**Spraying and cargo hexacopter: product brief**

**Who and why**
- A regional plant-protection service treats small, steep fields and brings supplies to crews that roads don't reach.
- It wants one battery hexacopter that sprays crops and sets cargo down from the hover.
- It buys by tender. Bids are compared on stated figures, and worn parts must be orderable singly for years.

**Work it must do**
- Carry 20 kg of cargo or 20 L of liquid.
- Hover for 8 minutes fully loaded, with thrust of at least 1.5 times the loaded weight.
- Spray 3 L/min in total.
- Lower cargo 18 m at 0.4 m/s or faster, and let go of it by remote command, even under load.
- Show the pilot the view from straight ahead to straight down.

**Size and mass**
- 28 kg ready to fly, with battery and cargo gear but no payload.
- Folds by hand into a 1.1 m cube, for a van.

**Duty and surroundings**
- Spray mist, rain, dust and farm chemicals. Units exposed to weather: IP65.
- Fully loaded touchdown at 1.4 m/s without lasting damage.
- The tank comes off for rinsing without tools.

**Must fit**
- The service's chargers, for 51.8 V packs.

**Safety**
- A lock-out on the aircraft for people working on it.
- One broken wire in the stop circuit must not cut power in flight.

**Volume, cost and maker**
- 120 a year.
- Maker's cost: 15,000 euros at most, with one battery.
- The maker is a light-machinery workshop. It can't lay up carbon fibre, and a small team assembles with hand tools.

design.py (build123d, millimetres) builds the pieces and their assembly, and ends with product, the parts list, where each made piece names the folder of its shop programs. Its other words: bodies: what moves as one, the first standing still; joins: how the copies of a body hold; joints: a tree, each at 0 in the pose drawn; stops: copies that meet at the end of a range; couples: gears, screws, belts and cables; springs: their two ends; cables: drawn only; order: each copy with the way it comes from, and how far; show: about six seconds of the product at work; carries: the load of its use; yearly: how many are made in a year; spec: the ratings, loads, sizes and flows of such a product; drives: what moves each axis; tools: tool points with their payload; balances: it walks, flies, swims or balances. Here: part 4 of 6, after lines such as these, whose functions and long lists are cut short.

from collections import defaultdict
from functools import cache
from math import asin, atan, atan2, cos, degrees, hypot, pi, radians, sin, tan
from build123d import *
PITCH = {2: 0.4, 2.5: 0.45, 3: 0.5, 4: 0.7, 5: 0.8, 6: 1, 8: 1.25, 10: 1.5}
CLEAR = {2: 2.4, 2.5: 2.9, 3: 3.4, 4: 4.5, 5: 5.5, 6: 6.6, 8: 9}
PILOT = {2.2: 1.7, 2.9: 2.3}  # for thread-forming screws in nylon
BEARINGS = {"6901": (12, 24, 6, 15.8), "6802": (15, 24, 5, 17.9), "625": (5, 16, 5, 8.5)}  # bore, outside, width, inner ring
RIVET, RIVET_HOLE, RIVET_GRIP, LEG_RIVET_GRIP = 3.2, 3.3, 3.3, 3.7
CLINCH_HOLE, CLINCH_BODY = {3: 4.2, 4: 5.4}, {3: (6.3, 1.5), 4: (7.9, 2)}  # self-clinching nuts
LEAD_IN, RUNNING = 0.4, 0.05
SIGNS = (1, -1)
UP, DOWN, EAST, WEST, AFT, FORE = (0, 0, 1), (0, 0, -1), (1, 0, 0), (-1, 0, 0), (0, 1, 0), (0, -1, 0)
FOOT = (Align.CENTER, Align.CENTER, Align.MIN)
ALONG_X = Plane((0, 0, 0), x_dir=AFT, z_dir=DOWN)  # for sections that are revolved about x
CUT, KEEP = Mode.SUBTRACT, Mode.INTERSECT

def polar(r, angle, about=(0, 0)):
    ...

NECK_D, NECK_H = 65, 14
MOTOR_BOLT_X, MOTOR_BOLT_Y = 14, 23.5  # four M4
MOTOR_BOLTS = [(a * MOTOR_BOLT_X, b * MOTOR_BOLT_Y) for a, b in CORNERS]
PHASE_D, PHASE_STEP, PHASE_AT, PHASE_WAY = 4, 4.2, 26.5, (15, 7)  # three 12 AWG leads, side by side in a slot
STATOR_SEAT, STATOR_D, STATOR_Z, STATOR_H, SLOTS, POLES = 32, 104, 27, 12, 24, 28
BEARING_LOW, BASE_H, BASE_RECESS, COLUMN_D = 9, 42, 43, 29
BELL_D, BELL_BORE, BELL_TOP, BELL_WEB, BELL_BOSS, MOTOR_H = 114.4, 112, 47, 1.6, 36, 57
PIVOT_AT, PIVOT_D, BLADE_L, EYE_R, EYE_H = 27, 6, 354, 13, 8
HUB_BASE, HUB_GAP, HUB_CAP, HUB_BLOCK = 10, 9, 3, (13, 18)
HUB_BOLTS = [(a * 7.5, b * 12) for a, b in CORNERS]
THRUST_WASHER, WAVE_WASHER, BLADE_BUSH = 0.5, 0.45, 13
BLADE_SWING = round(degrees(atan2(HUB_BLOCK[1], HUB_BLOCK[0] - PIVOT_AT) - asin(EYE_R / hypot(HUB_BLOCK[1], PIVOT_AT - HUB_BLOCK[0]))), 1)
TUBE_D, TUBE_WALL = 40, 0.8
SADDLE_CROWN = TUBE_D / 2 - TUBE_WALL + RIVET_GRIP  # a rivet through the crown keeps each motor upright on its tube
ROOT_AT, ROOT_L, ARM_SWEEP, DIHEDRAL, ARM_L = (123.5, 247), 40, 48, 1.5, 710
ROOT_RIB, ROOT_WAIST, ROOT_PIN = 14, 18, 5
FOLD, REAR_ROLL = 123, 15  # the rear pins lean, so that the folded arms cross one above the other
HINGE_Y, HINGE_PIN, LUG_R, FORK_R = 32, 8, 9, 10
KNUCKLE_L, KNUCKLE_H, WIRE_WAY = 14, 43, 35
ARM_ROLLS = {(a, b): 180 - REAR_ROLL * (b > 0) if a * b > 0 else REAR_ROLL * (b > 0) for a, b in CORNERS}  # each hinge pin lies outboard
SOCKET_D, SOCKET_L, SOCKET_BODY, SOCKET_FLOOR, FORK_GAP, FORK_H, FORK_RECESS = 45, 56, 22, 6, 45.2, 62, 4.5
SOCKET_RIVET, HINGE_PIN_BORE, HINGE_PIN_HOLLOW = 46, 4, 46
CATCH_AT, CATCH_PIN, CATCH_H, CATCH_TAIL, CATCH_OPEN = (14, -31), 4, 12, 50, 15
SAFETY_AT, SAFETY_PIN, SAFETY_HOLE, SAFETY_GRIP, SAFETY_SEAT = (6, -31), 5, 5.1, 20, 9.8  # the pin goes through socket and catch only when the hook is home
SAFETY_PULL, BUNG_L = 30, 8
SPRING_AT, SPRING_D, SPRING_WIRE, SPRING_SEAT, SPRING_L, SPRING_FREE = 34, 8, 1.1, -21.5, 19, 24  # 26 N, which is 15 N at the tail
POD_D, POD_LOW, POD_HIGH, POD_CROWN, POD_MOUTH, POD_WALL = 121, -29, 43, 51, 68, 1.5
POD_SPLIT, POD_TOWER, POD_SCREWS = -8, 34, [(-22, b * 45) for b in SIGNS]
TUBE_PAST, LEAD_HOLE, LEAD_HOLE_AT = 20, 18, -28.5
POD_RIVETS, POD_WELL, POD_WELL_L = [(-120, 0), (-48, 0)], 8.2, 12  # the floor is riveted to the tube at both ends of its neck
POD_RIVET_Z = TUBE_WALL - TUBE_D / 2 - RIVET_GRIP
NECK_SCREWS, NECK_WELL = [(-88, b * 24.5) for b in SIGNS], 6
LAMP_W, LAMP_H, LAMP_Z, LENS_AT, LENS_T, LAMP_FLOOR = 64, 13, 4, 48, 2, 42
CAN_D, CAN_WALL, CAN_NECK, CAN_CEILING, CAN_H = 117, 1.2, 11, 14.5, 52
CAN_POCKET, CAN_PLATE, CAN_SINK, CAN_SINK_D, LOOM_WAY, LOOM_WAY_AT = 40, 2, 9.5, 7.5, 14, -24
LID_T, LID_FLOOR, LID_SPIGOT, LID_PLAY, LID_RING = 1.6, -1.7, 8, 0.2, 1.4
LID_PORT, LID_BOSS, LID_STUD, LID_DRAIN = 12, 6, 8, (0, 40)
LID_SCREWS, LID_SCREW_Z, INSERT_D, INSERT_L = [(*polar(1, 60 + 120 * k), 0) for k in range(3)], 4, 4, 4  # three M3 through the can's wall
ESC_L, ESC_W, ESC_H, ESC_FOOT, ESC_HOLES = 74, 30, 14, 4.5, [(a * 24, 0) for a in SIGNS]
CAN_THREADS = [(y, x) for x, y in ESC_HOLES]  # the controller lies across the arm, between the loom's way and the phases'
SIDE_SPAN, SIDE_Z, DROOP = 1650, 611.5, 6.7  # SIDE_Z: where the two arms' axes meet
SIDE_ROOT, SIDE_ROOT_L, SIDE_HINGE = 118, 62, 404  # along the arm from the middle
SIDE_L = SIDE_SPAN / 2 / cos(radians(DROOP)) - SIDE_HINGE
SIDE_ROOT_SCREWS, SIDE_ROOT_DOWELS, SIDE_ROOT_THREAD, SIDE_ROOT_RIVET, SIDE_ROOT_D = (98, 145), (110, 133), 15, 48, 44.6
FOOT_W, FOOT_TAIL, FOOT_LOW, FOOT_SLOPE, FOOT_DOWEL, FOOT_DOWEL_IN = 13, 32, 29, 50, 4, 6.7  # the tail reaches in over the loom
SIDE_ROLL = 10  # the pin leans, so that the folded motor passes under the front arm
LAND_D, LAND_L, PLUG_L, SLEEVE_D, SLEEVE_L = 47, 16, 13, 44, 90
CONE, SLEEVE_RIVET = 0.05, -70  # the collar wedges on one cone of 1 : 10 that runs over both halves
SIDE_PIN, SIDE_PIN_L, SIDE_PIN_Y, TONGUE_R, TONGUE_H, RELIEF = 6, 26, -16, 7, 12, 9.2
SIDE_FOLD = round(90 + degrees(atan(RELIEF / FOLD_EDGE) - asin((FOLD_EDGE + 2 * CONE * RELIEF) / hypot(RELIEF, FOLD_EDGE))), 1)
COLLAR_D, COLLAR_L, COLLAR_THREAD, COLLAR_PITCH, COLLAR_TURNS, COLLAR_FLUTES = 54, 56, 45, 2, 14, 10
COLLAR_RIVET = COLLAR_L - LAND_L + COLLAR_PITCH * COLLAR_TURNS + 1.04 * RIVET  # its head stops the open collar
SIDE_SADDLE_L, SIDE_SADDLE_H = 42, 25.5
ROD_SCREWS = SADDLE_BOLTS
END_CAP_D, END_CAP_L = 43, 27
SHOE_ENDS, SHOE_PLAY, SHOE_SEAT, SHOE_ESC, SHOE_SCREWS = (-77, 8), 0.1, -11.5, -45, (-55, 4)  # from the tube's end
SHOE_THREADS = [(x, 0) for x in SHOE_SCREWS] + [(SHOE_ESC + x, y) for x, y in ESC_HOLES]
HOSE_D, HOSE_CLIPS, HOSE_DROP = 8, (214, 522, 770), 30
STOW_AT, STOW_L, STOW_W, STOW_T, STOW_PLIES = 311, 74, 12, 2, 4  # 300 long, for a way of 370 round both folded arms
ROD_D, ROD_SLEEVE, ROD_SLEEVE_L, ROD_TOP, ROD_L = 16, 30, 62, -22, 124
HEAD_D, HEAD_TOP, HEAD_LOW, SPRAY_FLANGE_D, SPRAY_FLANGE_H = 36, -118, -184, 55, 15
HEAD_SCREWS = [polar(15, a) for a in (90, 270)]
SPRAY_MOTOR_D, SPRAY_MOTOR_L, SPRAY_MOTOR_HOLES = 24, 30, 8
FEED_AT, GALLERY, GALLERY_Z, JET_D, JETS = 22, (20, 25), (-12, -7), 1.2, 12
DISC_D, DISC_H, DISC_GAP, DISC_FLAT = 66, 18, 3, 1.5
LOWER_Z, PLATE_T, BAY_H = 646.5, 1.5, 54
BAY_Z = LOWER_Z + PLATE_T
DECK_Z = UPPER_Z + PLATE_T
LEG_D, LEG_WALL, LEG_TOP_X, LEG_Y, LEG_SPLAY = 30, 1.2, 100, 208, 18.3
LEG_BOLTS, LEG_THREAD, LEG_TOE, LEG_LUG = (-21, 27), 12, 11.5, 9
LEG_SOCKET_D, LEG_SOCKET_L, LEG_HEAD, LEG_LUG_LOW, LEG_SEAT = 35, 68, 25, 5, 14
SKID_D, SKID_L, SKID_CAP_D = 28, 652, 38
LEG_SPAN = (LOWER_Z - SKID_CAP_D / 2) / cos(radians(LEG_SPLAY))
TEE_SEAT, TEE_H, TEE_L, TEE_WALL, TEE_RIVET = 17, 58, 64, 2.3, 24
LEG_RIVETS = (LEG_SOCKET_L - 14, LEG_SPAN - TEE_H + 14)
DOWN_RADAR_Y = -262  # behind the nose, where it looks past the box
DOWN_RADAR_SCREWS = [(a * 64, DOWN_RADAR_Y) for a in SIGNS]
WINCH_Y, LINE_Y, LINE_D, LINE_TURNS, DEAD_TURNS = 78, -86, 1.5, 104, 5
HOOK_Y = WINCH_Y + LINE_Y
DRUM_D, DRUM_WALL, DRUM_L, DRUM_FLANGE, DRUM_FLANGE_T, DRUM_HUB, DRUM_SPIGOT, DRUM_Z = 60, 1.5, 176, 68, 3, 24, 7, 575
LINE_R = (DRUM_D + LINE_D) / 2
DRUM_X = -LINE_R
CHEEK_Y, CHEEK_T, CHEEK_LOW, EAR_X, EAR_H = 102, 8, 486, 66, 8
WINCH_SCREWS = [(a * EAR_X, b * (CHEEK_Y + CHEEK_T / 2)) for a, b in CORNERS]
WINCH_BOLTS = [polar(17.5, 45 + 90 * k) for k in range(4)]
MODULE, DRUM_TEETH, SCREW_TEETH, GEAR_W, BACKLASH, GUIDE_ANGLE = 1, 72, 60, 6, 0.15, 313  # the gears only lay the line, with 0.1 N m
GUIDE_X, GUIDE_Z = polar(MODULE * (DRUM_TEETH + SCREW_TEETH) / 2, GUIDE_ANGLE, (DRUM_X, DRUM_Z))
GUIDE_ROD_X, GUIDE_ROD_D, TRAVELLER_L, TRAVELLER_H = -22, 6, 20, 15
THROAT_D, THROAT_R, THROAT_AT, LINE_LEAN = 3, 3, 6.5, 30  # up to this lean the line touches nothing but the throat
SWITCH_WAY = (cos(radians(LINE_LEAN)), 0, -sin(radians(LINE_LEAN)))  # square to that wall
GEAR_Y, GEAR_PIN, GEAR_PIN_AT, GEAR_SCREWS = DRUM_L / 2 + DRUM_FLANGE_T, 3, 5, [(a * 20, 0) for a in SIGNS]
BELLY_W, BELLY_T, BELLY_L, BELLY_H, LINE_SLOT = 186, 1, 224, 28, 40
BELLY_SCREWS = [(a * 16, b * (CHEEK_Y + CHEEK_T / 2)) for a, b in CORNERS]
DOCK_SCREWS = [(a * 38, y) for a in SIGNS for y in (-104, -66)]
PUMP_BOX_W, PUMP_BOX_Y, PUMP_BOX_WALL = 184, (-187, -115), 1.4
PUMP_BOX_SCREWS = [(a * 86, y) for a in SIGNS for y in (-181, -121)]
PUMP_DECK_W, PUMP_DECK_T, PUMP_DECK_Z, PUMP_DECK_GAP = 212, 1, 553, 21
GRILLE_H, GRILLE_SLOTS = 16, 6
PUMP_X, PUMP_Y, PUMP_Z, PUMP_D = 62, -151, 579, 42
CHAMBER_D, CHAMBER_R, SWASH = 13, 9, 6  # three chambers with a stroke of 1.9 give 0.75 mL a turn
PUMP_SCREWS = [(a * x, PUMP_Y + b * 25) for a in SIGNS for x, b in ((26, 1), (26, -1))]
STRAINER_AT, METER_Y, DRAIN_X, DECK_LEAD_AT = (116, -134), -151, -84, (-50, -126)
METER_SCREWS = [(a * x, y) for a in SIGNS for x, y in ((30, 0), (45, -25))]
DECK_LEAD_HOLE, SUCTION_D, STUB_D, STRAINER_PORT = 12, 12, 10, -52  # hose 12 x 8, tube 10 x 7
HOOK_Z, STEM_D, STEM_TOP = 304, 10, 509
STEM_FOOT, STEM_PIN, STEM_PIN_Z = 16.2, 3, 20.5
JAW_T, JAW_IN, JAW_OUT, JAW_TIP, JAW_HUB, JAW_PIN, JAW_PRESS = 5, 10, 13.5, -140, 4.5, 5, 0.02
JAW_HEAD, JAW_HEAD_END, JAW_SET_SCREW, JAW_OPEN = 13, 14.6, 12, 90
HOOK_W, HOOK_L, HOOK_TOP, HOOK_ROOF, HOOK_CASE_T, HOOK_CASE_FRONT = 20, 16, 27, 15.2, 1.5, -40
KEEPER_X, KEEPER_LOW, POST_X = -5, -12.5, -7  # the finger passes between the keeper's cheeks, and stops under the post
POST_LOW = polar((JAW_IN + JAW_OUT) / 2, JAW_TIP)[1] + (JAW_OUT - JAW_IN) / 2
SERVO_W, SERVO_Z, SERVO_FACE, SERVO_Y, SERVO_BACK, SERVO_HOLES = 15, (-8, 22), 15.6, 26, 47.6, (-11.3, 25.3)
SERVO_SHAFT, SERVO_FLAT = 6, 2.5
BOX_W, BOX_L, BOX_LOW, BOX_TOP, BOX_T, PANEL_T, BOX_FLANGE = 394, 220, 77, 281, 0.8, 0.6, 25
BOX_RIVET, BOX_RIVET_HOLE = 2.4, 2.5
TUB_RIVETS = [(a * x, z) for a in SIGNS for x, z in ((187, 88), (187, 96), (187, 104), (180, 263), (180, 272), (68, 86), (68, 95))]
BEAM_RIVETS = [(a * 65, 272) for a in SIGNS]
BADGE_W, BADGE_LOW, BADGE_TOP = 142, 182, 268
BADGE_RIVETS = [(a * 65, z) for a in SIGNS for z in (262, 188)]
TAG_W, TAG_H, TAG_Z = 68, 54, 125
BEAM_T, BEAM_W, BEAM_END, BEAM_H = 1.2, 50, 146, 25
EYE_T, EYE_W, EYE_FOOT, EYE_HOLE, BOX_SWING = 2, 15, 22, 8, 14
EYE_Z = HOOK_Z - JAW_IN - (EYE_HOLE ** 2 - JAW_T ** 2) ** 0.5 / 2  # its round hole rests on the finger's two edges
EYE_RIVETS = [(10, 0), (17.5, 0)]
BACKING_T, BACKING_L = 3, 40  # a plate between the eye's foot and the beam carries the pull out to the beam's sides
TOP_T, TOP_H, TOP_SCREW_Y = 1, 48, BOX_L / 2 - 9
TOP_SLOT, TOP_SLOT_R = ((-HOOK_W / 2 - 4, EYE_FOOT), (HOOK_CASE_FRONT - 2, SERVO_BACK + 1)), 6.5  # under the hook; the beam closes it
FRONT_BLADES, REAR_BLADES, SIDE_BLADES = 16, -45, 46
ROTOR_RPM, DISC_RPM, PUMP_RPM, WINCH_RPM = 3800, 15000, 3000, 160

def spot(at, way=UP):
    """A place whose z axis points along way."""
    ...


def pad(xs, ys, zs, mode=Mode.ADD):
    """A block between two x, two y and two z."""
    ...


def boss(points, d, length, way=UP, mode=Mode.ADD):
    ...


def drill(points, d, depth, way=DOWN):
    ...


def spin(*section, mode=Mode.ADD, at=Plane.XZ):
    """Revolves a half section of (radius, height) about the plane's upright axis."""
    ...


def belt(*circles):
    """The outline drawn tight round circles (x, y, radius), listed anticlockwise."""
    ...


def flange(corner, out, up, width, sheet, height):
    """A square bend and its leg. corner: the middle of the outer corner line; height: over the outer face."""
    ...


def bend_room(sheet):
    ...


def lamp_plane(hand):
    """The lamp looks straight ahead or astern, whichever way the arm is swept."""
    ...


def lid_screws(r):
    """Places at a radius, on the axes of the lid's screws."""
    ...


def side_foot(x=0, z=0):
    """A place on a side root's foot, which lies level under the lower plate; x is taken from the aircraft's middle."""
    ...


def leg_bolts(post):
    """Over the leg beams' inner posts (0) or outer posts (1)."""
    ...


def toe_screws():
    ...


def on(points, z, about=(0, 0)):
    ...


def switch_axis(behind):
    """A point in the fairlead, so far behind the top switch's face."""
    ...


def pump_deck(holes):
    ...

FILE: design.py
def make_pump_deck():
    """Its front edge is folded down as a grille."""
    t, front, half = PUMP_DECK_T, PUMP_BOX_Y[0] - 2, PUMP_DECK_W / 2 - 5
    with BuildPart() as deck:
        extrude(pump_deck(PUMP_SCREWS), t)
        with BuildSketch():
            with Locations((0, PUMP_Y)):
                RectangleRounded(96, 32, 10)
        extrude(amount=t, mode=CUT)
        pad((-half, half), (front - 2, front), (0, t))
        flange((0, front - 2 - bend_room(t), t), FORE, DOWN, 2 * half, t, GRILLE_H)
        with BuildSketch(Plane.XZ.offset(-front)):
            with Locations((0, t + 6 - GRILLE_H)), GridLocations(32, 0, GRILLE_SLOTS, 1):
                SlotOverall(26, 5)
        extrude(amount=10, mode=CUT)
    return deck.part


def sensor_deck_screws():
    return [(x, METER_Y + y) for x, y in METER_SCREWS] + [(DRAIN_X - 12, METER_Y + b * 8) for b in SIGNS] + [(98, STRAINER_AT[1] + b * 6) for b in SIGNS]


def make_sensor_deck():
    with BuildPart() as deck:
        extrude(pump_deck(sensor_deck_screws()), PUMP_DECK_T)
        with BuildSketch():
            with Locations((17, -128)):
                RectangleRounded(106, 14, 6)
        extrude(amount=PUMP_DECK_T, mode=CUT)
    return deck.part


def make_deck_spacer():
    """One printed rail at each side, between the decks."""
    with BuildPart() as rail:
        with BuildSketch():
            with Locations((0, -30), (0, 30)):
                Circle(5)
            Rectangle(2, 60)
        extrude(amount=PUMP_DECK_GAP)
        drill([(0, b * 30, PUMP_DECK_GAP) for b in SIGNS], CLEAR[3], PUMP_DECK_GAP)
    return rail.part


def port(at, way, hose, length=12):
    """A push-in port; its collet and O-ring grip the hose."""
    boss([at], hose + 4, length, way)
    for d, depth in ((hose, length - 2), (hose - 3, length)):
        drill([Vector(at) + Vector(way) * length], d, depth, -Vector(way))


def suction_way():
    """From the strainer to the flow meter's inlet."""
    return (Vector(PUMP_X, METER_Y) - Vector(*STRAINER_AT)).normalized()


def make_pump():
    """A diaphragm pump about its axis, x, with the head at x = 0 and the motor behind it. It primes itself, and pushes air out past its check valve as it does liquid.
    The inlet below feeds three chambers from a ring gallery, and they deliver to the outlet at the end. Their valve flaps are not drawn."""
    r, low = PUMP_D / 2, PUMP_DECK_Z + PUMP_DECK_T - PUMP_Z
    with BuildPart() as pump:
        spin((0, 12), (r - 2, 12), (r, 10), (r, -14), (r - 2, -14), (r - 2, -56), (r - 5, -59), (0, -59), at=ALONG_X)
        pad((-42, -30), (-30, 30), (low, low + 7))
        port((0, 0, 3 - r), DOWN, STUB_D)
        port((12, 0, 0), EAST, HOSE_D)
        spin((0, -8), (15, -8), (15, -16), (3.05, -16), (3.05, -24), (12.1, -24), (12.1, -50), (0, -50), at=ALONG_X, mode=CUT)
        spin((10, -2), (16, -2), (16, 2), (10, 2), at=ALONG_X, mode=CUT)
        drill([(0, 0, -14)], 3.6, r - 14)
        for radius, d, length in ((CHAMBER_R, CHAMBER_D, 3), (13, 3, 6), (5, 3, 12)):  # chambers, and their ways in and out
            drill([(-7, *polar(radius, 90 + 120 * k)) for k in range(3)], d, length, EAST)
        drill([(4, 0, 0)], 14, 4, EAST)
        drill([(8, 0, 0)], 5, 6, EAST)
        drill([(26 - PUMP_X, b * 25, low) for b in SIGNS], 3, 7, UP)
    return pump.part


def make_pump_rotor():
    """Its swash plate works the diaphragm."""
    with BuildPart() as rotor:
        spin((0, -12), (3, -12), (3, -24.1), (11.7, -24.1), (11.7, -49.9), (0, -49.9), at=ALONG_X)
        with Locations(Pos(-12, 0, 0) * Rot(0, 90 + SWASH, 0)):
            Cylinder(12, 3)
    return rotor.part


def make_flow_meter():
    """Hangs from z = 0: one inlet, a metered outlet under each pump, and a port to the drain. Its electronics are in the case in front."""
    with BuildPart() as meter:
        pad((-PUMP_X - 8, PUMP_X + 8), (-10, 10), (-22, 0))
        fillet(meter.edges().filter_by(Axis.X), 4)
        for a in SIGNS:
            port((a * PUMP_X, 0, 0), UP, STUB_D)
        boss([(PUMP_X, 0, -22)], SUCTION_D + 5, 8.5 - 22 - STRAINER_PORT, DOWN)
        port(Vector(PUMP_X, 0, STRAINER_PORT) - suction_way() * 4, -suction_way(), SUCTION_D, 16)
        drill([(-PUMP_X - 8, 0, -11)], HOSE_D, 7, EAST)
        with BuildSketch(Plane.YZ):
            Polygon((-8, 0), (-38, 0), (-38, -18), (-33, -22), (-8, -22), align=None)
        extrude(amount=59, both=True)
        with Locations((0, -38, -5)), GridLocations(36, 0, 3, 1):
            Box(24, 3, 4, mode=CUT)
        drill(on(METER_SCREWS, 0), 3, 7)
    return meter.part


def make_drain_valve():
    with BuildPart() as valve:
        pad((-24, 12), (-12, 12), (-30, 0))
        fillet(valve.edges().filter_by(Axis.Y), 5)
        boss([(4, 0, -30)], 20, 16, DOWN)
        boss([(4, 0, -46)], 27, 19, DOWN)
        boss([(-8, 0, -50)], 7, 10, WEST)
        drill([(4, 0, -65)], 8, 40, UP)
        drill([(12, 0, -11)], HOSE_D, 7, WEST)
        drill([(-12, b * 8, 0) for b in SIGNS], 3, 7)
    return valve.part


def make_line_strainer():
    """Hangs by its bracket from z = 0. A valve in its head shuts the tank off as the bowl is unscrewed."""
    with BuildPart() as strainer:
        spin((0, -8), (8.5, -8), (9, -30), (18, -32), (18, -58), (16, -62), (15, -80), (12, -83), (0, -83))
        pad((-23, 0), (-10, 10), (-8, 0))
        pad((-10, 0), (-6, 6), (-12, -4))
        port((0, 0, -8), UP, SUCTION_D, 18)
        port(Vector(0, 0, STRAINER_PORT) + suction_way() * 14, suction_way(), SUCTION_D, 14)
        drill([(-18, b * 6, 0) for b in SIGNS], 3, 7)
    return strainer.part


def make_down_radar():
    with BuildPart() as radar:
        pad((-59, 59), (-13, 13), (-23, 0))
        chamfer(radar.faces().sort_by(Axis.Z)[0].edges(), 5)
        pad((-68, 68), (-5, 5), (-2, 0))
        drill(on(DOWN_RADAR_SCREWS, 0, (0, -DOWN_RADAR_Y)), CLEAR[3], 2)
    return radar.part


# ---------------------------------------------------------------- hook and cargo box

def make_hook_stem():
    """Its whole section stands in the fork. The line goes in through the ball at the top, and is knotted in the cross hole."""
    r, top = STEM_D / 2, STEM_TOP - HOOK_Z
    with BuildPart() as stem:
        with BuildSketch(Plane.XZ):
            with BuildLine():
                Polyline((0, top), (0, STEM_FOOT), (r - LEAD_IN, STEM_FOOT), (r, STEM_FOOT + LEAD_IN), (r, top - r))
                RadiusArc((r, top - r), (0, top), -r)
            make_face()
        revolve(axis=Axis.Z)
        drill([(0, 0, top)], 2, 16)
        drill([(0, -r, top - 16)], 5, STEM_D, AFT)
        drill([(0, -r, STEM_PIN_Z)], STEM_PIN + RUNNING, STEM_D, AFT)
    return stem.part


def make_hook_fork():
    """Its cheeks reach down on one side as the keeper: the jaw must turn 40 degrees before the eye has a way out."""
    x, half = HOOK_W / 2, JAW_T / 2 + 0.1
    with BuildPart() as fork:
        with BuildSketch(Plane.XZ) as outline:
            add(belt((0, 0, 5), (x - 1, 9, 1), (x - 1, HOOK_TOP - 1, 1), (1 - x, HOOK_TOP - 1, 1), (1 - x, -4, 1)))
            with Locations((-x, KEEPER_LOW)):
                RectangleRounded(x + KEEPER_X, -KEEPER_LOW, 1.5, align=Align.MIN)
            fillet([min(outline.sketch_local.vertices(), key=lambda v: hypot(v.X - KEEPER_X, v.Y + 5))], 2.2)
        extrude(amount=HOOK_L / 2, both=True)
        with BuildSketch(Plane.YZ.offset(POST_X)):
            with Locations((0, HOOK_ROOF)):
                RectangleRounded(2 * half, 40, 2.1, align=(Align.CENTER, Align.MAX))
        extrude(amount=HOOK_W, mode=CUT)
        pad((-x, POST_X), (-half, half), (KEEPER_LOW, POST_LOW), CUT)
        drill([(0, -HOOK_L, 0)], JAW_PIN + RUNNING, 2 * HOOK_L, AFT)
        drill([(0, 0, HOOK_TOP)], STEM_D + RUNNING, HOOK_TOP - STEM_FOOT)
        drill([(0, -HOOK_L, STEM_PIN_Z)], STEM_PIN - 0.02, 2 * HOOK_L, AFT)
    return fork.part


def make_hook_jaw():
    """Flat in xy, hanging to -y. Its finger is concentric with the pivot, so the load doesn't turn it; the servo's worm holds it, and opens it under load too."""
    middle, half = (JAW_IN + JAW_OUT) / 2, (JAW_OUT - JAW_IN) / 2
    with BuildPart() as jaw:
        with BuildSketch():
            SlotArc(Edge.make_three_point_arc(polar(middle, 0), polar(middle, JAW_TIP / 2), polar(middle, JAW_TIP)), 2 * half)
            with BuildLine():
                Polyline((0, 0), polar(JAW_OUT, -28))
                RadiusArc(polar(JAW_OUT, -28), polar(JAW_OUT, 14), -JAW_OUT)
                Polyline(polar(JAW_OUT, 14), polar(JAW_HUB, 83), (0, 0))
            make_face()
            Circle(JAW_HUB)
            with Locations(polar((JAW_IN + JAW_HUB) / 2, -29)):
                Circle((JAW_IN - JAW_HUB) / 2, mode=CUT)
            Circle((JAW_PIN - JAW_PRESS) / 2, mode=CUT)
        extrude(amount=JAW_T / 2, both=True)
    return jaw.part


def make_jaw_pin():
    end = HOOK_L / 2
    with BuildPart() as pin:
        spin((0, -end), (JAW_PIN / 2 - LEAD_IN, -end), (JAW_PIN / 2, LEAD_IN - end), (JAW_PIN / 2, end + 0.1), (JAW_HEAD / 2, end + 0.1), (JAW_HEAD / 2, JAW_HEAD_END), (0, JAW_HEAD_END))
        drill([(0, 0, JAW_HEAD_END)], SERVO_SHAFT + 0.1, 5)  # a set screw bears on the flat of the servo's shaft
        drill([(0, 0, JAW_SET_SCREW)], 3, JAW_HEAD, EAST)
    return pin.part


def make_hook_case():
    """Straddles the fork, on the stem's pin, and carries no load: the radio lies in front, the servo behind."""
    x, y, t, top, seat = HOOK_W / 2, HOOK_L / 2 + 0.2, HOOK_CASE_T, HOOK_TOP + HOOK_CASE_T, SERVO_Y - 2.5
    with BuildPart() as case:
        pad((-x, x), (HOOK_CASE_FRONT, seat), (HOOK_TOP, top))
        pad((-x, x), (y, seat), (JAW_HEAD / 2 + 2, top))
        pad((-x, x), (seat - 7, seat), (SERVO_HOLES[0] - 3, top))
        pad((-SERVO_W / 2 - 0.2, SERVO_W / 2 + 0.2), (y + 2, seat), (SERVO_Z[0] - 0.2, SERVO_Z[1] + 0.2), CUT)
        pad((-x, x), (HOOK_CASE_FRONT, -y), (-4, top))
        pad((t - x, x - t), (HOOK_CASE_FRONT + t, -y - 2), (-4, HOOK_TOP), CUT)
        drill([(0, 0, top)], STEM_D + 0.4, t)
        drill([(0, y + 2, STEM_PIN_Z)], STEM_PIN + 0.2, 2 * y + 4, FORE)
        drill([(0, seat, z) for z in SERVO_HOLES], PILOT[2.2], 7, FORE)
    return case.part


def make_servo_case():
    x = SERVO_W / 2
    with BuildPart() as servo:
        pad((-x, x), (SERVO_FACE, SERVO_BACK), SERVO_Z)
        pad((-x, x), (SERVO_Y - 2.5, SERVO_Y), (SERVO_HOLES[0] - 2.7, SERVO_HOLES[1] + 2.7))
        drill([(0, SERVO_FACE, 0)], SERVO_SHAFT + 0.1, 6, AFT)
        drill([(0, SERVO_Y, z) for z in SERVO_HOLES], 2.3, 2.5, FORE)
    return servo.part


def make_servo_output():
    with BuildPart() as output:
        boss([(0, SERVO_FACE - 5.5, 0)], SERVO_SHAFT, 11.4, AFT)
        pad((SERVO_FLAT, 3), (SERVO_FACE - 5.5, SERVO_FACE - 0.5), (-3, 3), CUT)
    return output.part


def make_hook_radio():
    with BuildPart() as unit:
        x = HOOK_W / 2 - HOOK_CASE_T - 0.1
        pad((-x, x), (HOOK_CASE_FRONT + HOOK_CASE_T + 0.1, -HOOK_L / 2 - 2.3), (-3.5, HOOK_TOP))
    return unit.part


def make_box_tub():
    """Floor and sides, with flanges for the end panels."""
    t, x, y = BOX_T, BOX_W / 2, BOX_L / 2 - PANEL_T
    room = bend_room(t)
    with BuildPart() as tub:
        pad((room - x, x - room), (room - y, y - room), (BOX_LOW, BOX_LOW + t))
        for a in SIGNS:
            flange((a * x, 0, BOX_LOW), (a, 0, 0), UP, 2 * (y - room), t, BOX_TOP - BOX_LOW)
            flange((0, a * y, BOX_LOW), (0, a, 0), UP, 2 * (x - BOX_FLANGE - 2), t, BOX_FLANGE)
            for b in SIGNS:
                flange((a * x, b * y, (BOX_LOW + BOX_TOP + 6) / 2), (0, b, 0), (-a, 0, 0), BOX_TOP - BOX_LOW - 6, t, BOX_FLANGE)
        drill([(px, -BOX_L, z) for px, z in TUB_RIVETS], BOX_RIVET_HOLE, 2 * BOX_L, AFT)
    return tub.part


def make_box_panel():
    """Flat, in the product's x and z."""
    with BuildPart() as panel:
        with BuildSketch():
            with Locations((0, (BOX_LOW + BOX_TOP) / 2)):
                RectangleRounded(BOX_W, BOX_TOP - BOX_LOW, 3)
            with Locations(*TUB_RIVETS, *BEAM_RIVETS, *BADGE_RIVETS):
                Circle(BOX_RIVET_HOLE / 2, mode=CUT)
        extrude(amount=PANEL_T)
    return panel.part


def make_box_plate():
    with BuildPart() as plate:
        with BuildSketch():
            with Locations((0, (BADGE_LOW + BADGE_TOP) / 2)):
                RectangleRounded(BADGE_W, BADGE_TOP - BADGE_LOW, 3)
            with Locations(*BADGE_RIVETS):
                Circle(BOX_RIVET_HOLE / 2, mode=CUT)
        extrude(amount=PANEL_T)
    return plate.part


def make_box_tag():
    with BuildPart() as tag:
        Box(TAG_W, TAG_H, 2, align=FOOT)
    return tag.part


def eye_openings(t):
    """The eye's slot and its rivet holes, t deep from the beam's top."""
    pad((-EYE_T / 2 - 0.3, EYE_T + 1.5), (-EYE_W / 2 - 0.3, EYE_W / 2 + 0.3), (BOX_TOP - t, BOX_TOP), CUT)
    drill(on(EYE_RIVETS, BOX_TOP), RIVET_HOLE, t)


def make_box_beam():
    t, y = BEAM_T, BOX_L / 2 - PANEL_T
    room = bend_room(t)
    with BuildPart() as beam:
        pad((room - BEAM_W / 2, BEAM_W / 2 - room), (room - y, y - room), (BOX_TOP - t, BOX_TOP))
        for a in SIGNS:
            flange((0, a * y, BOX_TOP), (0, a, 0), DOWN, BEAM_W - 2 * room, t, BEAM_H)
            pad((-BEAM_END / 2, BEAM_END / 2), (a * y, a * (y - t)), (BOX_TOP - BEAM_H, BOX_TOP - room - 2))
            flange((a * BEAM_W / 2, 0, BOX_TOP), (a, 0, 0), DOWN, 2 * (y - 2 * room), t, BEAM_H - 3)
        drill([(px, -BOX_L, z) for px, z in BEAM_RIVETS + BADGE_RIVETS[::2]], BOX_RIVET_HOLE, 2 * BOX_L, AFT)
        drill([(0, b * TOP_SCREW_Y, BOX_TOP) for b in SIGNS], CLINCH_HOLE[3], t)
        eye_openings(t)
    return beam.part


def make_backing_plate():
    """It lies under the beam's web, from bend to bend."""
    with BuildPart() as plate:
        with BuildSketch(Plane.XY.offset(BOX_TOP - BEAM_T)):
            RectangleRounded(BEAM_W - 2 * bend_room(BEAM_T) - 0.2, BACKING_L, 2)
        extrude(amount=-BACKING_T)
        eye_openings(BEAM_T + BACKING_T)
    return plate.part


def make_box_eye():
    """A round eye, in which the box swings fore and aft. Its foot lies under the backing plate, which takes the pull; the rivets keep it from tipping."""
    t, low = EYE_T, BOX_TOP - BEAM_T - BACKING_T - EYE_T
    with BuildPart() as eye:
        pad((bend_room(t) - t / 2, EYE_FOOT), (-EYE_W / 2, EYE_W / 2), (low, low + t))
        flange((-t / 2, 0, low), WEST, UP, EYE_W, t, EYE_Z - low)
        boss([(-t / 2, 0, EYE_Z)], EYE_W, t, EAST)
        drill([(-t / 2, 0, EYE_Z)], EYE_HOLE, t, EAST)
        drill(on(EYE_RIVETS, low + t), RIVET_HOLE, t)
    return eye.part


def top_form(skin):
    """The white top's shape, skin outside its tool: a low dome, with a channel from the front to the hook."""
    x, y = BOX_W / 2, BOX_L / 2
    with BuildPart(mode=Mode.PRIVATE) as form:
        for z, side, end in ((0, 4, 14), (TOP_H, 12, 30)):
            with BuildSketch(Plane.XY.offset(z + skin)):
                RectangleRounded(2 * (x - side + 0.8 * skin), 2 * (y - end + 0.6 * skin), 16 + 0.7 * skin)
        loft()
        for z, half in ((-1, 28), (TOP_H + 1, 46)):
            with BuildSketch(Plane.XY.offset(z + skin)):
                with Locations((0, -y)):
                    RectangleRounded(2 * (half - 0.6 * skin), 2 * (y + half + 22 - 0.6 * skin), 16 - 0.6 * skin)
        loft(mode=CUT)
        fillet([e for e in form.edges() if e.center().Y < 30 - y and abs(e.center().X) < 46 and 10 < e.center().Z < TOP_H - 10], 8 + skin)
        fillet(form.faces().sort_by(Axis.Z)[-1].edges(), 4 + skin)
        pad((-x, x), (-y, y), (skin - 10, skin))
    return form.part


def make_box_top():
    with BuildPart() as top:
        add(top_form(TOP_T))
        add(top_form(0), mode=CUT)
        with BuildSketch():
            with Locations(tuple((low + high) / 2 for low, high in TOP_SLOT)):
                RectangleRounded(*(high - low for low, high in TOP_SLOT), TOP_SLOT_R)
        extrude(amount=5, mode=CUT)
        drill([(0, b * TOP_SCREW_Y, 5) for b in SIGNS], CLEAR[3], 5)
    return top.part


# ---------------------------------------------------------------- how it goes together

PLACES, BODIES = defaultdict(list), defaultdict(list, frame=[])
JOINS, JOINTS, STOPS, COUPLES, SPRINGS, DRIVES, CABLES = [], [], [], [], [], [], []


class Bench:
    """A stage of the assembly. It notes where each copy lies, what it moves with, what holds it and how it goes in."""

    def __init__(self, frame=Location(), body="frame", steps=None):
        self.frame, self.body, self.steps = frame, body, [] if steps is None else steps

    def at(self, place=Location(), body=None):
        """The same stage, from another place or on another body."""
        return Bench(self.frame * place, body or self.body, self.steps)

    def aside(self, place=Location(), body=None):
        """A group that is built on a bench of its own."""
        return Bench(self.frame * place, body or self.body)

    def point(self, p=(0, 0, 0)):
        return [round(c, 4) for c in (self.frame * Pos(*p)).position]

    def way(self, v):
        return [round(c, 7) for c in (self.frame * Pos(*v)).position - self.frame.position]

    def lay(self, piece, place=Location(), **joins):
        PLACES[piece].append(self.frame * place)
        name = f"{piece}-{len(PLACES[piece])}"
        BODIES[self.body].append(name)
        for kind, others in joins.items():
            JOINS.extend([name, other, kind] for other in ([others] if isinstance(others, str) else others))
        return name

    def step(self, names, way=UP, travel=40, **how):
        self.steps.append({"put": names, "from": self.way(way), "travel": travel, **how})

    def put(self, piece, *places, way=UP, travel=40, **joins):
        names = [self.lay(piece, place, **joins) for place in places or [Location()]]
        self.step(names, way, travel)
        return names if len(names) > 1 else names[0]

    def wind(self, piece, place, how="tied", **joins):
        """A line or a strap, which has no way in."""
        name = self.lay(piece, place, **joins)
        self.steps.append({"put": [name], "in_place": how})
        return name

    def fasten(self, piece, points, way=UP, travel=14, **joins):
        """Screws, nuts, rivets and pins, their heads toward way."""
        return self.put(piece, *(spot(p, way) for p in points), way=way, travel=travel, **joins)

    def mount(self, name, group, way=UP, travel=60, **how):
        self.steps.append({"group": name, "steps": group.steps})
        self.step(["@" + name], way, travel, **how)

    def joint(self, name, moves, at=(0, 0, 0), axis=UP, kind="hinge", **words):
        JOINTS.append({"name": name, "type": kind, "on": self.body, "moves": moves, "at": self.point(at), "axis": self.way(axis), **words})

    def bearing(self, size, place, seat, turning, way, join="press"):
        """Its outer ring is fast in the seat; the inner ring goes with the body that is named."""
        outer, inner = self.lay(f"Bearing {size} outer", place, **{join: seat}), self.at(body=turning).lay(f"Bearing {size} inner", place)
        self.step([outer, inner], way, 20)
        return inner


def stops(joint, *ends):
    STOPS.extend({"joint": joint, "at": at, "between": [a, b]} for at, a, b in ends)


def drive(joint, fixed, moving, rated, peak, rpm, **words):
    DRIVES.append({"joint": joint, "by": [fixed, moving], "rated": rated, "peak": peak, "speed": 6 * rpm, **words})

def build_rotor(bench, name, bell_kind, hand, angle, spinner=False):
    """Motor and propeller, on the face under the motor's base."""
    body, width = f"{name} rotor", BEARINGS["6901"][2]
    motor = bench.aside()
    base = motor.put("Motor base")
    inner = [motor.bearing("6901", Pos(0, 0, BEARING_LOW), base, body, DOWN)]
    motor.at(body=body).put("Bearing spacer", Pos(0, 0, BEARING_LOW + width))
    inner.append(motor.bearing("6901", Pos(0, 0, BASE_H - width), base, body, UP))
    motor.put("Lead bush", Pos(PHASE_AT, 0, 0), way=DOWN, glue=base)
    core = motor.lay("Stator core", Pos(0, 0, STATOR_Z), glue=base)
    motor.step([core, motor.lay("Stator winding", Pos(0, 0, STATOR_Z))])
    rotor = motor.aside(Rot(0, 0, angle), body)
    bell = rotor.put(bell_kind)
    magnets = rotor.put("Magnet ring", Pos(0, 0, STATOR_Z - 1), way=DOWN, glue=bell)
    shaft = rotor.put("Motor shaft", travel=55, press=[bell, *inner])
    rotor.put("Bell spacer", Pos(0, 0, BASE_H), way=DOWN)
    rotor.put("Motor cover", glue=bell)
    motor.mount(f"{name} bell", rotor)
    rotor = motor.at(Rot(0, 0, angle), body)
    rotor.put("Retaining washer", Pos(0, 0, BEARING_LOW - 1), way=DOWN)
    rotor.fasten("Button screw M5x10", [(0, 0, BEARING_LOW - 1)], DOWN, 20, glue=shaft)  # the glue is thread lock
    bench.mount(f"{name} motor", motor)
    bench.joint(body, body)
    drive(body, core, magnets, 3.8, 6, ROTOR_RPM)  # air cooled, 40 A; hover with full load asks 3.5 N m

    prop = bench.aside(Rot(0, 0, angle) * Pos(0, 0, MOTOR_H), body)
    hub, top = prop.put("Propeller hub"), HUB_BASE + HUB_GAP
    for k in range(2):
        pivot, blade_body = prop.at(Rot(0, 0, 180 * k) * Pos(PIVOT_AT, 0, HUB_BASE)), f"{name} blade {k + 1}"
        pivot.put("Thrust washer")
        eye = pivot.aside(Pos(0, 0, THRUST_WASHER), blade_body)
        blade = eye.put("Blade CCW" if hand > 0 else "Blade CW", Pos(0, 0, EYE_H / 2))
        bush = eye.put("Blade bush", glue=blade)
        pivot.mount(blade_body, eye)
        washer = pivot.put("Wave spring", Pos(0, 0, THRUST_WASHER + EYE_H))
        pivot.joint(blade_body, blade_body, range=[-BLADE_SWING, BLADE_SWING], holds_by=[washer, bush])
        stops(blade_body, (-BLADE_SWING, blade, hub), (BLADE_SWING, blade, hub))
    prop.put("Hub cap", Pos(0, 0, top))
    prop.fasten("Shoulder screw", [(a * PIVOT_AT, 0, HUB_BASE) for a in SIGNS], travel=25)
    bench.mount(f"{name} propeller", prop)
    prop = bench.at(Rot(0, 0, angle) * Pos(0, 0, MOTOR_H + top + HUB_CAP), body)
    prop.fasten("Button screw M4x30", on(HUB_BOLTS, 0), travel=35)
    if spinner:
        prop.put("Spinner", glue=shaft)  # the glue is thread lock


def corner_name(a, b):
    return f"{'rear' if b > 0 else 'front'} {'right' if a > 0 else 'left'}"


def side_name(a):
    return "right" if a > 0 else "left"


def heading(a, b):
    return degrees(atan2(b * sin(radians(ARM_SWEEP)), a * cos(radians(ARM_SWEEP))))


def root_frame(a, b):
    return Pos(a * ROOT_AT[0], b * ROOT_AT[1], BAY_Z + BAY_H / 2) * Rot(0, 0, heading(a, b)) * Rot(0, -DIHEDRAL, 0)


def arm_frame(a, b):
    return root_frame(a, b) * Pos(ROOT_L / 2 + KNUCKLE_L, 0, 0)


def fold_frame(a, b):
    """As the arm's frame, rolled so that the pin is outboard."""
    return arm_frame(a, b) * Rot(ARM_ROLLS[a, b], 0, 0)


def unlocked_corner(name):
    """The safety pin pulled, and the catch pressed."""
    return {f"{name} safety pin": SAFETY_PULL, f"{name} catch": CATCH_OPEN}


def build_root(bench, a, b):
    root, knuckle = bench.at(root_frame(a, b)), bench.aside(fold_frame(a, b))
    saddle = root.put("Root saddle", Rot(0, 180, 0))
    root.put("Dowel 5x10", Pos(-b * ROOT_RIB, 0, 0.5 - BAY_H / 2), press=saddle)
    held = knuckle.put("Knuckle")
    for way in (UP, DOWN):
        knuckle.fasten("Hinge bush", [(0, HINGE_Y, way[2] * KNUCKLE_H / 2)], way, press=held)
    Bench(root_frame(a, b), steps=knuckle.steps).put("Knuckle bung", Pos(-ROOT_L / 2 - 1, 0, 0), way=WEST, glue=held)
    root.mount(f"{corner_name(a, b)} knuckle", knuckle)
    root.put("Root saddle")
    return held


def build_corner_arm(bench, a, b, knuckle):
    name, pin_up = corner_name(a, b), DOWN if a * b > 0 else UP
    body, catch_body, pin_body = f"{name} arm", f"{name} catch", f"{name} safety pin"
    hinge = bench.aside(fold_frame(a, b), body)
    socket = hinge.put("Arm socket")
    arm = Bench(arm_frame(a, b), body, hinge.steps)
    tube = arm.put("Corner tube", Pos(SOCKET_FLOOR, 0, 0), way=EAST, travel=60, glue=socket)
    hinge.fasten("Rivet 3.2", [(SOCKET_RIVET, SOCKET_D / 2, 0)], AFT)
    pod = arm.at(Pos(ARM_L, 0, 0))
    pod.put("Tube bush", Pos(LEAD_HOLE_AT, 0, -TUBE_D / 2), way=DOWN, glue=tube)
    hand = 1 if a * b > 0 else -1
    pod.put("Pod floor", way=DOWN, travel=70)
    pod.fasten("Rivet 3.2", on(POD_RIVETS, POD_RIVET_Z), DOWN)
    shell = pod.put("Pod shell left" if hand > 0 else "Pod shell right", travel=60)
    pod.fasten("Tapping screw 2.9x9.5", on(POD_SCREWS, POD_TOWER - 2), DOWN, 75)
    pod.fasten("Tapping screw 2.2x6.5", on(NECK_SCREWS, POD_SPLIT - 1.5), DOWN, 35)
    lamp = pod.at(lamp_plane(hand).location)
    housing = lamp.put("Lamp housing", glue=shell)
    lamp.put("Lamp board", Pos(0, 0, LAMP_FLOOR), glue=housing)
    lamp.put("Lamp lens", Pos(0, 0, LENS_AT), glue=housing)
    clamps = [Pos(s * MOTOR_BOLT_X, 0, 0) for s in SIGNS]
    pod.put("Upper saddle", *clamps, travel=60)
    pod.fasten("Rivet 3.2", [(-MOTOR_BOLT_X, 0, SADDLE_CROWN)], travel=35)
    pod.put("Lower saddle", *(place * Rot(0, 180, 0) for place in clamps), way=DOWN)
    blades = REAR_BLADES if b > 0 else FRONT_BLADES
    build_rotor(pod.at(Pos(0, 0, POD_HIGH)), name, "Corner bell", a, a * blades - heading(a, b), spinner=b < 0)
    can = pod.at(Pos(0, 0, POD_LOW))
    housing = can.put("Controller can", way=DOWN)
    can.put("Lead bush", Pos(PHASE_AT, 0, -NECK_H), way=DOWN, travel=60, glue=housing)
    can.fasten("Cap screw M4x90", on(MOTOR_BOLTS, CAN_SINK - CAN_CEILING), DOWN, 140)
    can.put("Motor controller", Pos(0, 0, -CAN_CEILING) * Rot(0, 0, 90), way=DOWN, travel=50)
    can.fasten("Cap screw M3x12", on(CAN_THREADS, -CAN_CEILING - ESC_FOOT), DOWN, 50)
    lid = can.aside(Pos(0, 0, -CAN_H))
    cover = lid.put("Can lid")
    for way, place in zip(LID_SCREWS, lid_screws(CAN_D / 2 - CAN_WALL - LID_PLAY)):
        lid.put("Insert M3", place, way=way, travel=10, press=cover)
    lid.put("Radio antenna" if b > 0 else "Breather", Pos(0, 0, -LID_BOSS), way=DOWN)
    lid.put("Port nut", Pos(0, 0, LID_FLOOR))
    can.mount(f"{name} lid", lid, DOWN)
    for way, place in zip(LID_SCREWS, lid_screws(CAN_D / 2)):
        can.put("Button screw M3x5", Pos(0, 0, -CAN_H) * place, way=way, travel=14)

    fixed = bench.at(fold_frame(a, b))
    fixed.mount(body, hinge, EAST)
    pin = fixed.at(spot((0, HINGE_Y, pin_up[2] * FORK_H / 2), pin_up), body)
    pin.put("Hinge pin", travel=70)
    pin.put("E-clip", Pos(0, 0, -FORK_H - 0.8), way=WEST, travel=12)
    hinge, seat = fixed.at(body=body), (SPRING_AT, SPRING_SEAT, 0)
    spring = hinge.fasten("Catch spring", [seat], FORE, 20)
    catch = hinge.at(body=catch_body).put("Catch", Pos(*CATCH_AT, 0), way=FORE, travel=18)
    hinge.put("Dowel 4x20", Pos(*CATCH_AT, -10), way=pin_up, travel=25, press=socket)
    below = -Vector(pin_up)
    safety = hinge.at(body=pin_body).fasten("Safety pin", [(*SAFETY_AT, below.Z * SAFETY_SEAT)], below, SAFETY_PULL)
    SPRINGS.append({"copy": spring, "from": [body, hinge.point(seat)], "to": [catch_body, hinge.point((SPRING_AT, SPRING_SEAT - SPRING_L, 0))]})

    first = {**unlocked_corner(name), **unlocked_side(a), f"{side_name(a)} fold": SIDE_FOLD}
    if b < 0:
        first |= {**unlocked_corner(corner_name(a, 1)), f"{corner_name(a, 1)} fold": FOLD}
    fixed.joint(f"{name} fold", body, (0, HINGE_Y, 0), range=[0, FOLD], after=first, holds_by=[catch, knuckle])
    stops(f"{name} fold", (0, socket, knuckle), (FOLD, socket, knuckle))
    hinge.joint(catch_body, catch_body, (*CATCH_AT, 0), range=[0, CATCH_OPEN], after={pin_body: SAFETY_PULL})
    stops(catch_body, (0, catch, socket), (CATCH_OPEN, catch, socket))
    hinge.joint(pin_body, pin_body, (*SAFETY_AT, 0), below, "slide", range=[0, SAFETY_PULL], comes_out=True, holds_by=[safety, socket])
    stops(pin_body, (0, safety, socket))


def side_frame(a):
    return Pos(0, 0, SIDE_Z) * Rot(0, 0, 0 if a > 0 else 180) * Rot(0, DROOP, 0)


def side_fold_frame(a):
    return side_frame(a) * Pos(SIDE_HINGE, 0, 0) * Rot(SIDE_ROLL if a > 0 else 180 - SIDE_ROLL, 0, 0)


def side_motor_frame(a):
    """Level again, where the motor's axis crosses the tube's."""
    return side_frame(a) * Pos(SIDE_HINGE + SIDE_L, 0, 0) * Rot(0, -DROOP, 0)


def unlocked_side(a):
    """The collar screwed back, and the blades turned along the arm."""
    return {f"{side_name(a)} collar": 360 * COLLAR_TURNS, f"{side_name(a)} rotor": -a * SIDE_BLADES}


def build_nozzle(bench, name):
    """From the underside of the clamp down."""
    body = f"{name} disc"
    socket = bench.put("Rod socket", way=DOWN)
    bench.fasten("Button screw M3x10", on(ROD_SCREWS, -4), DOWN)
    rod = bench.put("Spray rod", Pos(0, 0, ROD_TOP) * Rot(0, 90, 0), way=DOWN, travel=50, glue=socket)
    bench.put("Spray head", way=DOWN, glue=rod)
    end = bench.aside(Pos(0, 0, HEAD_LOW))
    plate = end.put("Spray flange")
    motor, shaft = end.lay("Spray motor"), end.at(body=body).lay("Spray motor shaft")
    end.step([motor, shaft])
    end.fasten("Cap screw M2x6", [(s * SPRAY_MOTOR_HOLES, 0, -3) for s in SIGNS], DOWN, 20)
    end.put("Hose barb", Pos(-FEED_AT, 0, 0))
    end.fasten("Set screw M5x6", [(FEED_AT, 0, 0)], glue=plate)  # the glue is thread sealant
    bench.mount(f"{name} atomiser", end, DOWN)
    end = bench.at(Pos(0, 0, HEAD_LOW))
    end.fasten("Tapping screw 2.2x9.5", on(HEAD_SCREWS, -3), DOWN, 25)
    disc = end.at(Pos(0, 0, -SPRAY_FLANGE_H - DISC_GAP), body)
    disc.put("Spray disc", way=DOWN)
    disc.fasten("Lock nut M4", [(0, 0, -10)], DOWN)
    end.joint(body, body)
    drive(body, motor, shaft, 0.03, 0.036, DISC_RPM)


def build_side_arm(bench, a):
    name = side_name(a)
    body, collar_body = f"{name} arm", f"{name} collar"
    clip = lambda s: Pos(s, 0, 0)
    inner = bench.aside(side_frame(a))
    root = inner.put("Side root", Pos(SIDE_ROOT, 0, 0))
    inner.at(Pos(SIDE_ROOT, 0, 0) * side_foot()).put("Dowel 4x10", *(Pos(x, 0, -FOOT_DOWEL_IN) for x in SIDE_ROOT_DOWELS), press=root)
    tube = inner.put("Inner tube", Pos(SIDE_ROOT, 0, 0), way=EAST, travel=70, glue=root)
    inner.fasten("Rivet 3.2", [(SIDE_ROOT + SIDE_ROOT_RIVET, 0, -SIDE_ROOT_D / 2)], DOWN)
    inner.put("Hose clip", clip(HOSE_CLIPS[0]), way=EAST, travel=200, clamp=tube)
    hinge = bench.aside(side_fold_frame(a))
    fixed = hinge.put("Inner socket", glue=tube)
    Bench(side_frame(a), steps=hinge.steps).put("Tee rest", Pos(SIDE_HINGE, 0, 0), way=WEST, travel=80, glue=fixed)
    moving = hinge.at(body=body).put("Outer socket", way=EAST)
    hinge.at(body=body).put("Spring pin", Pos(0, SIDE_PIN_Y, -SIDE_PIN_L / 2), press=moving)
    collar = hinge.at(body=collar_body).put("Lock collar", Rot(0, 90, 0), way=EAST, travel=100)
    outer_tube = Bench(side_frame(a), body, hinge.steps).put("Outer tube", Pos(SIDE_HINGE + PLUG_L, 0, 0), way=EAST, travel=70, glue=moving)
    rivet = hinge.at(body=body).fasten("Rivet 3.2", [(COLLAR_RIVET, COLLAR_THREAD / 2, 0)], AFT)
    inner.mount(f"{name} hinge", hinge, EAST, 90)
    inner.fasten("Rivet 3.2", [(SIDE_HINGE + SLEEVE_RIVET, 0, -SLEEVE_D / 2)], DOWN)
    inner.wind("Stow strap", Pos(STOW_AT, 0, 0), tie=tube)

    outer = inner.at(body=body)
    outer.put("Hose clip", *map(clip, HOSE_CLIPS[1:]), way=EAST, travel=350, clamp=outer_tube)
    clamp = outer.at(Pos(SIDE_HINGE + SIDE_L, 0, 0))
    end = clamp.at(Pos(SIDE_SADDLE_L / 2, 0, 0))
    shoe = end.aside()
    shoe.put("Controller shoe", Pos(0, 0, -SHOE_PLAY))
    shoe.put("Motor controller", Pos(SHOE_ESC, 0, SHOE_SEAT) * Rot(180, 0, 0))
    shoe.fasten("Cap screw M3x8", on(SHOE_THREADS[len(SHOE_SCREWS):], SHOE_SEAT + ESC_FOOT), travel=25)
    end.mount(f"{name} controller", shoe, EAST, 90)
    end.put("End cap", way=EAST)
    end.fasten("Button screw M3x8", [(x, 0, -d / 2) for x, d in zip(SHOE_SCREWS, (TUBE_D, END_CAP_D))], DOWN)
    clamp.put("Side saddle")
    clamp.fasten("Rivet 3.2", [(0, 0, SADDLE_CROWN)])
    clamp.put("Side saddle", Rot(0, 180, 0), way=DOWN)
    level = Bench(side_motor_frame(a), body, inner.steps)
    build_rotor(level.at(Pos(0, 0, SIDE_SADDLE_H)), name, "Side bell", -a, a * SIDE_BLADES)
    level.fasten("Cap screw M4x60", on(MOTOR_BOLTS, -SIDE_SADDLE_H), DOWN, 65)
    build_nozzle(level.at(Pos(0, 0, -SIDE_SADDLE_H)), name)

    bench.mount(body, inner, DOWN, 40)
    bench.fasten("Button screw M6x70", [(a * x, 0, DECK_Z) for x in SIDE_ROOT_SCREWS], travel=75)
    hinge.joint(f"{name} fold", body, (0, SIDE_PIN_Y, 0), DOWN, range=[0, SIDE_FOLD], after=unlocked_side(a), holds_by=[collar, fixed])
    stops(f"{name} fold", (SIDE_FOLD, moving, fixed))
    hinge.at(body=body).joint(collar_body, collar_body, axis=EAST, kind="screw", pitch=COLLAR_PITCH, range=[0, 360 * COLLAR_TURNS])
    stops(collar_body, (0, collar, fixed), (360 * COLLAR_TURNS, collar, rivet))


def build_gear(bench, a):
    gear = bench.aside(Rot(0, 0, 0 if a > 0 else 180) * Pos(LEG_TOP_X, 0, LOWER_Z) * Rot(0, -LEG_SPLAY, 0))
    skid = gear.put("Skid", Pos(0, -SKID_L / 2, -LEG_SPAN) * Rot(0, 0, 90))
    for b in SIGNS:
        leg, foot = gear.at(Pos(0, b * LEG_Y, 0)), gear.at(Pos(0, b * LEG_Y, -LEG_SPAN))
        tee = foot.put("Skid tee", way=(0, b, 0), travel=160, glue=skid)
        foot.fasten("Rivet 3.2", [(0, b * TEE_RIVET, SKID_D / 2 + TEE_WALL)])
        tube = leg.put("Leg", Pos(0, 0, -LEG_SEAT) * Rot(0, 90, 0), travel=50, glue=tee)
        leg.put("Leg socket", travel=60, glue=tube)
        for s in SIGNS:
            leg.fasten("Rivet 3.2x8", [(0, s * LEG_SOCKET_D / 2, -LEG_RIVETS[0])], (0, s, 0))
        leg.fasten("Rivet 3.2x8", [(-LEG_D / 2 - TEE_WALL, 0, -LEG_RIVETS[1])], WEST)
        gear.fasten("Skid cap", [(0, b * SKID_L / 2, -LEG_SPAN)], (0, b, 0), 30, press=skid)
    bench.mount(f"{side_name(a)} skid", gear, gear.way(DOWN))
    bench.fasten("Cap screw M5x65", [(x, y, DECK_Z) for x, y in leg_bolts(1) if a * x > 0], travel=70)
    for b in SIGNS:  # they come up beside the winch and the pump bay
        screws = [bench.lay("Cap screw M5x20", spot((x, y, LOWER_Z - LEG_LUG), DOWN)) for x, y in toe_screws() if a * x > 0 and b * y > 0]
        bench.steps.append({"put": screws, "path": [[0, 0, -30], [0, b * 12, 0], [0, 0, -190]]})


def build_box(box):
    box.put("Box tub")
    beam = box.aside()
    beam.fasten("Clinch nut M3", [(0, b * TOP_SCREW_Y, BOX_TOP - BEAM_T) for b in SIGNS], DOWN, press=beam.put("Box beam"))
    beam.put("Backing plate", way=DOWN)
    beam.put("Box eye", way=DOWN)
    beam.fasten("Rivet 3.2x10", on(EYE_RIVETS, BOX_TOP))
    box.mount("box beam", beam)
    for turn in (0, 180):
        end = box.at(Rot(0, 0, turn) * Plane.XZ.offset(BOX_L / 2 - PANEL_T).location)
        panel = end.put("Box panel")
        end.put("Box plate", Pos(0, 0, PANEL_T))
        end.fasten("Rivet 2.4x4", on(TUB_RIVETS + BEAM_RIVETS, PANEL_T) + on(BADGE_RIVETS[1::2], 2 * PANEL_T))
        end.fasten("Rivet 2.4x6", on(BADGE_RIVETS[::2], 2 * PANEL_T))
        if not turn:
            end.put("Box tag", Pos(0, TAG_Z, PANEL_T), glue=panel)


def build_hook(bench):
    """Shut, the hook lets no eye in or out; so its jaw is turned through the box's eye, and the rest is built round it."""
    box = bench.aside(body="cargo box")
    build_box(box)
    hook = box.at(Pos(0, 0, HOOK_Z), "hook")
    jaw_side = hook.at(body="jaw")
    jaw = jaw_side.lay("Hook jaw", Rot(90, 0, 0))
    hook.step([jaw], turn={"at": hook.point(), "axis": list(FORE), "angle": JAW_OPEN})
    fork = hook.put("Hook fork")
    pin_place = Plane((0, 0, 0), x_dir=EAST, z_dir=AFT).location
    jaw_side.put("Jaw pin", pin_place, way=AFT, travel=20, press=jaw)
    case = hook.aside()
    case.put("Hook radio", way=DOWN, glue=case.put("Hook case"))
    hook.mount("hook case", case)
    hook.put("Hook stem")
    hook.fasten("Dowel 3x20", [(0, -10, STEM_PIN_Z)], AFT, 36, press=fork)
    servo, output = hook.lay("Servo case"), jaw_side.lay("Servo output")
    hook.step([servo, output], AFT, 80)
    jaw_side.at(pin_place).fasten("Set screw M3x4", [(JAW_HEAD / 2, 0, JAW_SET_SCREW)], EAST)
    hook.fasten("Tapping screw 2.2x9.5", [(0, SERVO_Y, z) for z in SERVO_HOLES], AFT)
    box.put("Box top", Pos(0, 0, BOX_TOP), travel=200)
    box.fasten("Button screw M3x6", [(0, b * TOP_SCREW_Y, BOX_TOP + TOP_T) for b in SIGNS])
    bench.mount("hook and box", box, DOWN, 50)
    hook.joint("jaw", "jaw", axis=FORE, range=[0, JAW_OPEN], holds_by=[servo, output])
    stops("jaw", (0, jaw, fork))
    drive("jaw", servo, output, 0.4, 1.2, 15)  # letting go of 20 kg asks 0.75 N m
    hook.joint("box swing", "cargo box", (0, 0, EYE_Z - HOOK_Z), EAST, range=[-BOX_SWING, BOX_SWING], slack=True)


def build_winch(bench):
    winch = bench.aside()
    axis = Plane((DRUM_X, 0, DRUM_Z), x_dir=EAST, z_dir=AFT).location
    bush = lambda b, cheek, group: group.fasten("Guide bush", [(GUIDE_X, b * CHEEK_Y, GUIDE_Z)], (0, -b, 0), press=cheek)
    rear = winch.put("Rear cheek", Pos(0, CHEEK_Y, 0))
    bush(1, rear, winch)
    face = axis * Pos(0, 0, CHEEK_Y + CHEEK_T) * Rot(180, 0, 0)
    motor, shaft = winch.lay("Winch motor", face), winch.at(body="drum").lay("Winch motor shaft", face)
    winch.step([motor, shaft], AFT)
    winch.fasten("Button screw M4x14", [(DRUM_X + x, CHEEK_Y, DRUM_Z + z) for x, z in WINCH_BOLTS], FORE, 20)

    drum = winch.aside(axis, "drum")
    tube = drum.put("Drum tube", Pos(0, 0, -DRUM_L / 2) * Rot(0, -90, 0))
    ends = [drum.at(Rot(turn, 0, 0) * Pos(0, 0, DRUM_L / 2)) for turn in (0, 180)]
    for end, side in zip(ends, ("Rear", "Front")):  # each bearing is pressed on by its inner ring, while the loose drum end lies on the anvil
        hub = end.aside()
        journal = hub.put("Drum end", glue=tube)
        ring = hub.at(body="frame").bearing("6802", Pos(0, 0, CHEEK_Y - DRUM_L / 2), f"{side} cheek-1", "drum", UP, "glue")
        JOINS.append([ring, journal, "press"])
        end.mount(f"{side.lower()} drum end", hub)
    drum_gear = ends[0].put("Drum gear", Pos(0, 0, DRUM_FLANGE_T))
    ends[0].fasten("Button screw M3x10", on(GEAR_SCREWS, DRUM_FLANGE_T + GEAR_W))
    line = drum.wind("Wound line", Pos(0, 0, LINE_Y - LINE_D / 2), "wound", linked=tube)
    winch.mount("drum", drum, FORE)

    mesh = GUIDE_ANGLE - 180 + GUIDE_ANGLE % (360 / DRUM_TEETH) * DRUM_TEETH / SCREW_TEETH + 180 / SCREW_TEETH
    guide = winch.aside(Plane((GUIDE_X, 0, GUIDE_Z), x_dir=EAST, z_dir=AFT).location * Rot(0, 0, -mesh), "guide screw")
    screw = guide.put("Guide screw")
    slide = Bench(Pos(0, HOOK_Y, GUIDE_Z), "traveller", guide.steps)
    traveller = slide.put("Traveller", way=FORE, travel=50)
    mouth = slide.at(Pos(0, 0, -TRAVELLER_H / 2) * Rot(180, 0, 0))
    mouth.put("Top switch", spot(switch_axis(0), SWITCH_WAY), way=SWITCH_WAY, travel=10, glue=mouth.put("Fairlead", travel=20))
    screw_gear = guide.put("Screw gear", Pos(0, 0, GEAR_Y))
    guide.fasten("Dowel 3x20", [(-10, 0, GEAR_Y - GEAR_PIN_AT)], EAST, 25, press=screw)
    winch.steps += [{"group": "guide screw", "steps": guide.steps}, {"put": ["@guide screw"], "path": [[0, -10, 0], [30, 0, -30]]}]

    end = winch.aside()
    front = end.put("Front cheek", Pos(0, -CHEEK_Y, 0))
    bush(-1, front, end)
    winch.mount("front cheek", end, FORE)
    winch.fasten("Guide rod", [(GUIDE_ROD_X, -CHEEK_Y - CHEEK_T, GUIDE_Z)], AFT, 230, press=front)

    belly = winch.aside()
    belly.put("Hook dock")
    belly.put("Belly tray", Pos(0, 0, CHEEK_LOW - BELLY_T))
    belly.fasten("Tapping screw 2.9x9.5", on(DOCK_SCREWS, CHEEK_LOW))
    bench.mount("winch", winch, DOWN)
    bench.fasten("Button screw M4x12", on(WINCH_SCREWS, LOWER_Z - EAR_H), DOWN)
    bench.mount("belly tray", belly, DOWN)
    bench.fasten("Button screw M4x8", on(BELLY_SCREWS, CHEEK_LOW - BELLY_T), DOWN, 50)

    turns = 360 * LINE_TURNS
    bench.joint("winch", "drum", (DRUM_X, 0, DRUM_Z), AFT, range=[0, turns])
    bench.joint("guide screw", "guide screw", (GUIDE_X, 0, GUIDE_Z), FORE)
    bench.joint("traveller", "traveller", (GUIDE_X, LINE_Y, GUIDE_Z), AFT, "slide", range=[0, LINE_TURNS * LINE_D])
    slide.joint("line", "hook", (0, 0, -TRAVELLER_H / 2 - THROAT_AT), DOWN, "cord", range=[0, round(LINE_TURNS * 2 * pi * LINE_R)])
    COUPLES.extend([{"follows": "guide screw", "drive": "winch", "ratio": DRUM_TEETH / SCREW_TEETH, "between": [screw_gear, drum_gear]},
                    {"follows": "traveller", "drive": "guide screw", "ratio": PITCH[8] / 360, "between": [traveller, screw]},
                    {"follows": "line", "drive": "winch", "ratio": round(pi * LINE_R / 180, 5), "drum": line}])
    drive("winch", motor, shaft, 9, 18, WINCH_RPM, brake=True)  # 200 W at 4,160 rpm, 26:1, 80 %


def build_pump_bay(bench):
    bay, low = bench.aside(), PUMP_DECK_Z - PUMP_DECK_GAP
    bay.fasten("Deck grommet", [(*DECK_LEAD_AT, PUMP_DECK_Z)], snap=bay.put("Pump deck", Pos(0, 0, PUMP_DECK_Z)))
    for a in SIGNS:
        body, place = f"{side_name(a)} pump", Pos(a * PUMP_X, PUMP_Y, PUMP_Z) * Rot(0, 0, 0 if a > 0 else 180)
        pump, rotor = bay.lay("Pump", place), bay.at(body=body).lay("Pump rotor", place)
        bay.step([pump, rotor])
        bay.at(place).joint(body, body, axis=EAST)
        drive(body, pump, rotor, 0.04, 0.08, PUMP_RPM)
    bay.fasten("Button screw M3x8", on(PUMP_SCREWS, PUMP_DECK_Z), DOWN)
    bay.put("Pump box", travel=60)
    bay.put("Deck spacer", *(Pos(a * PUMP_BOX_SCREWS[0][0], PUMP_Y, low) for a in SIGNS), way=DOWN)
    deck = bay.aside(Pos(0, 0, low - PUMP_DECK_T))
    deck.fasten("Deck grommet", [(*DECK_LEAD_AT, 0)], snap=deck.put("Sensor deck"))
    for piece, at in (("Flow meter", (0, METER_Y)), ("Drain valve", (DRAIN_X, METER_Y)), ("Line strainer", STRAINER_AT)):
        deck.put(piece, Pos(*at, 0), way=DOWN)
    deck.fasten("Button screw M3x6", on(sensor_deck_screws(), PUMP_DECK_T))
    bay.mount("sensor deck", deck, DOWN)
    bay.fasten("Tapping screw 2.9x32", on(PUMP_BOX_SCREWS, low - PUMP_DECK_T), DOWN, 40)
    bench.mount("pump bay", bay, DOWN)
    bench.fasten("Tapping screw 2.9x13", on(PUMP_BOX_SCREWS, BAY_Z), travel=20)
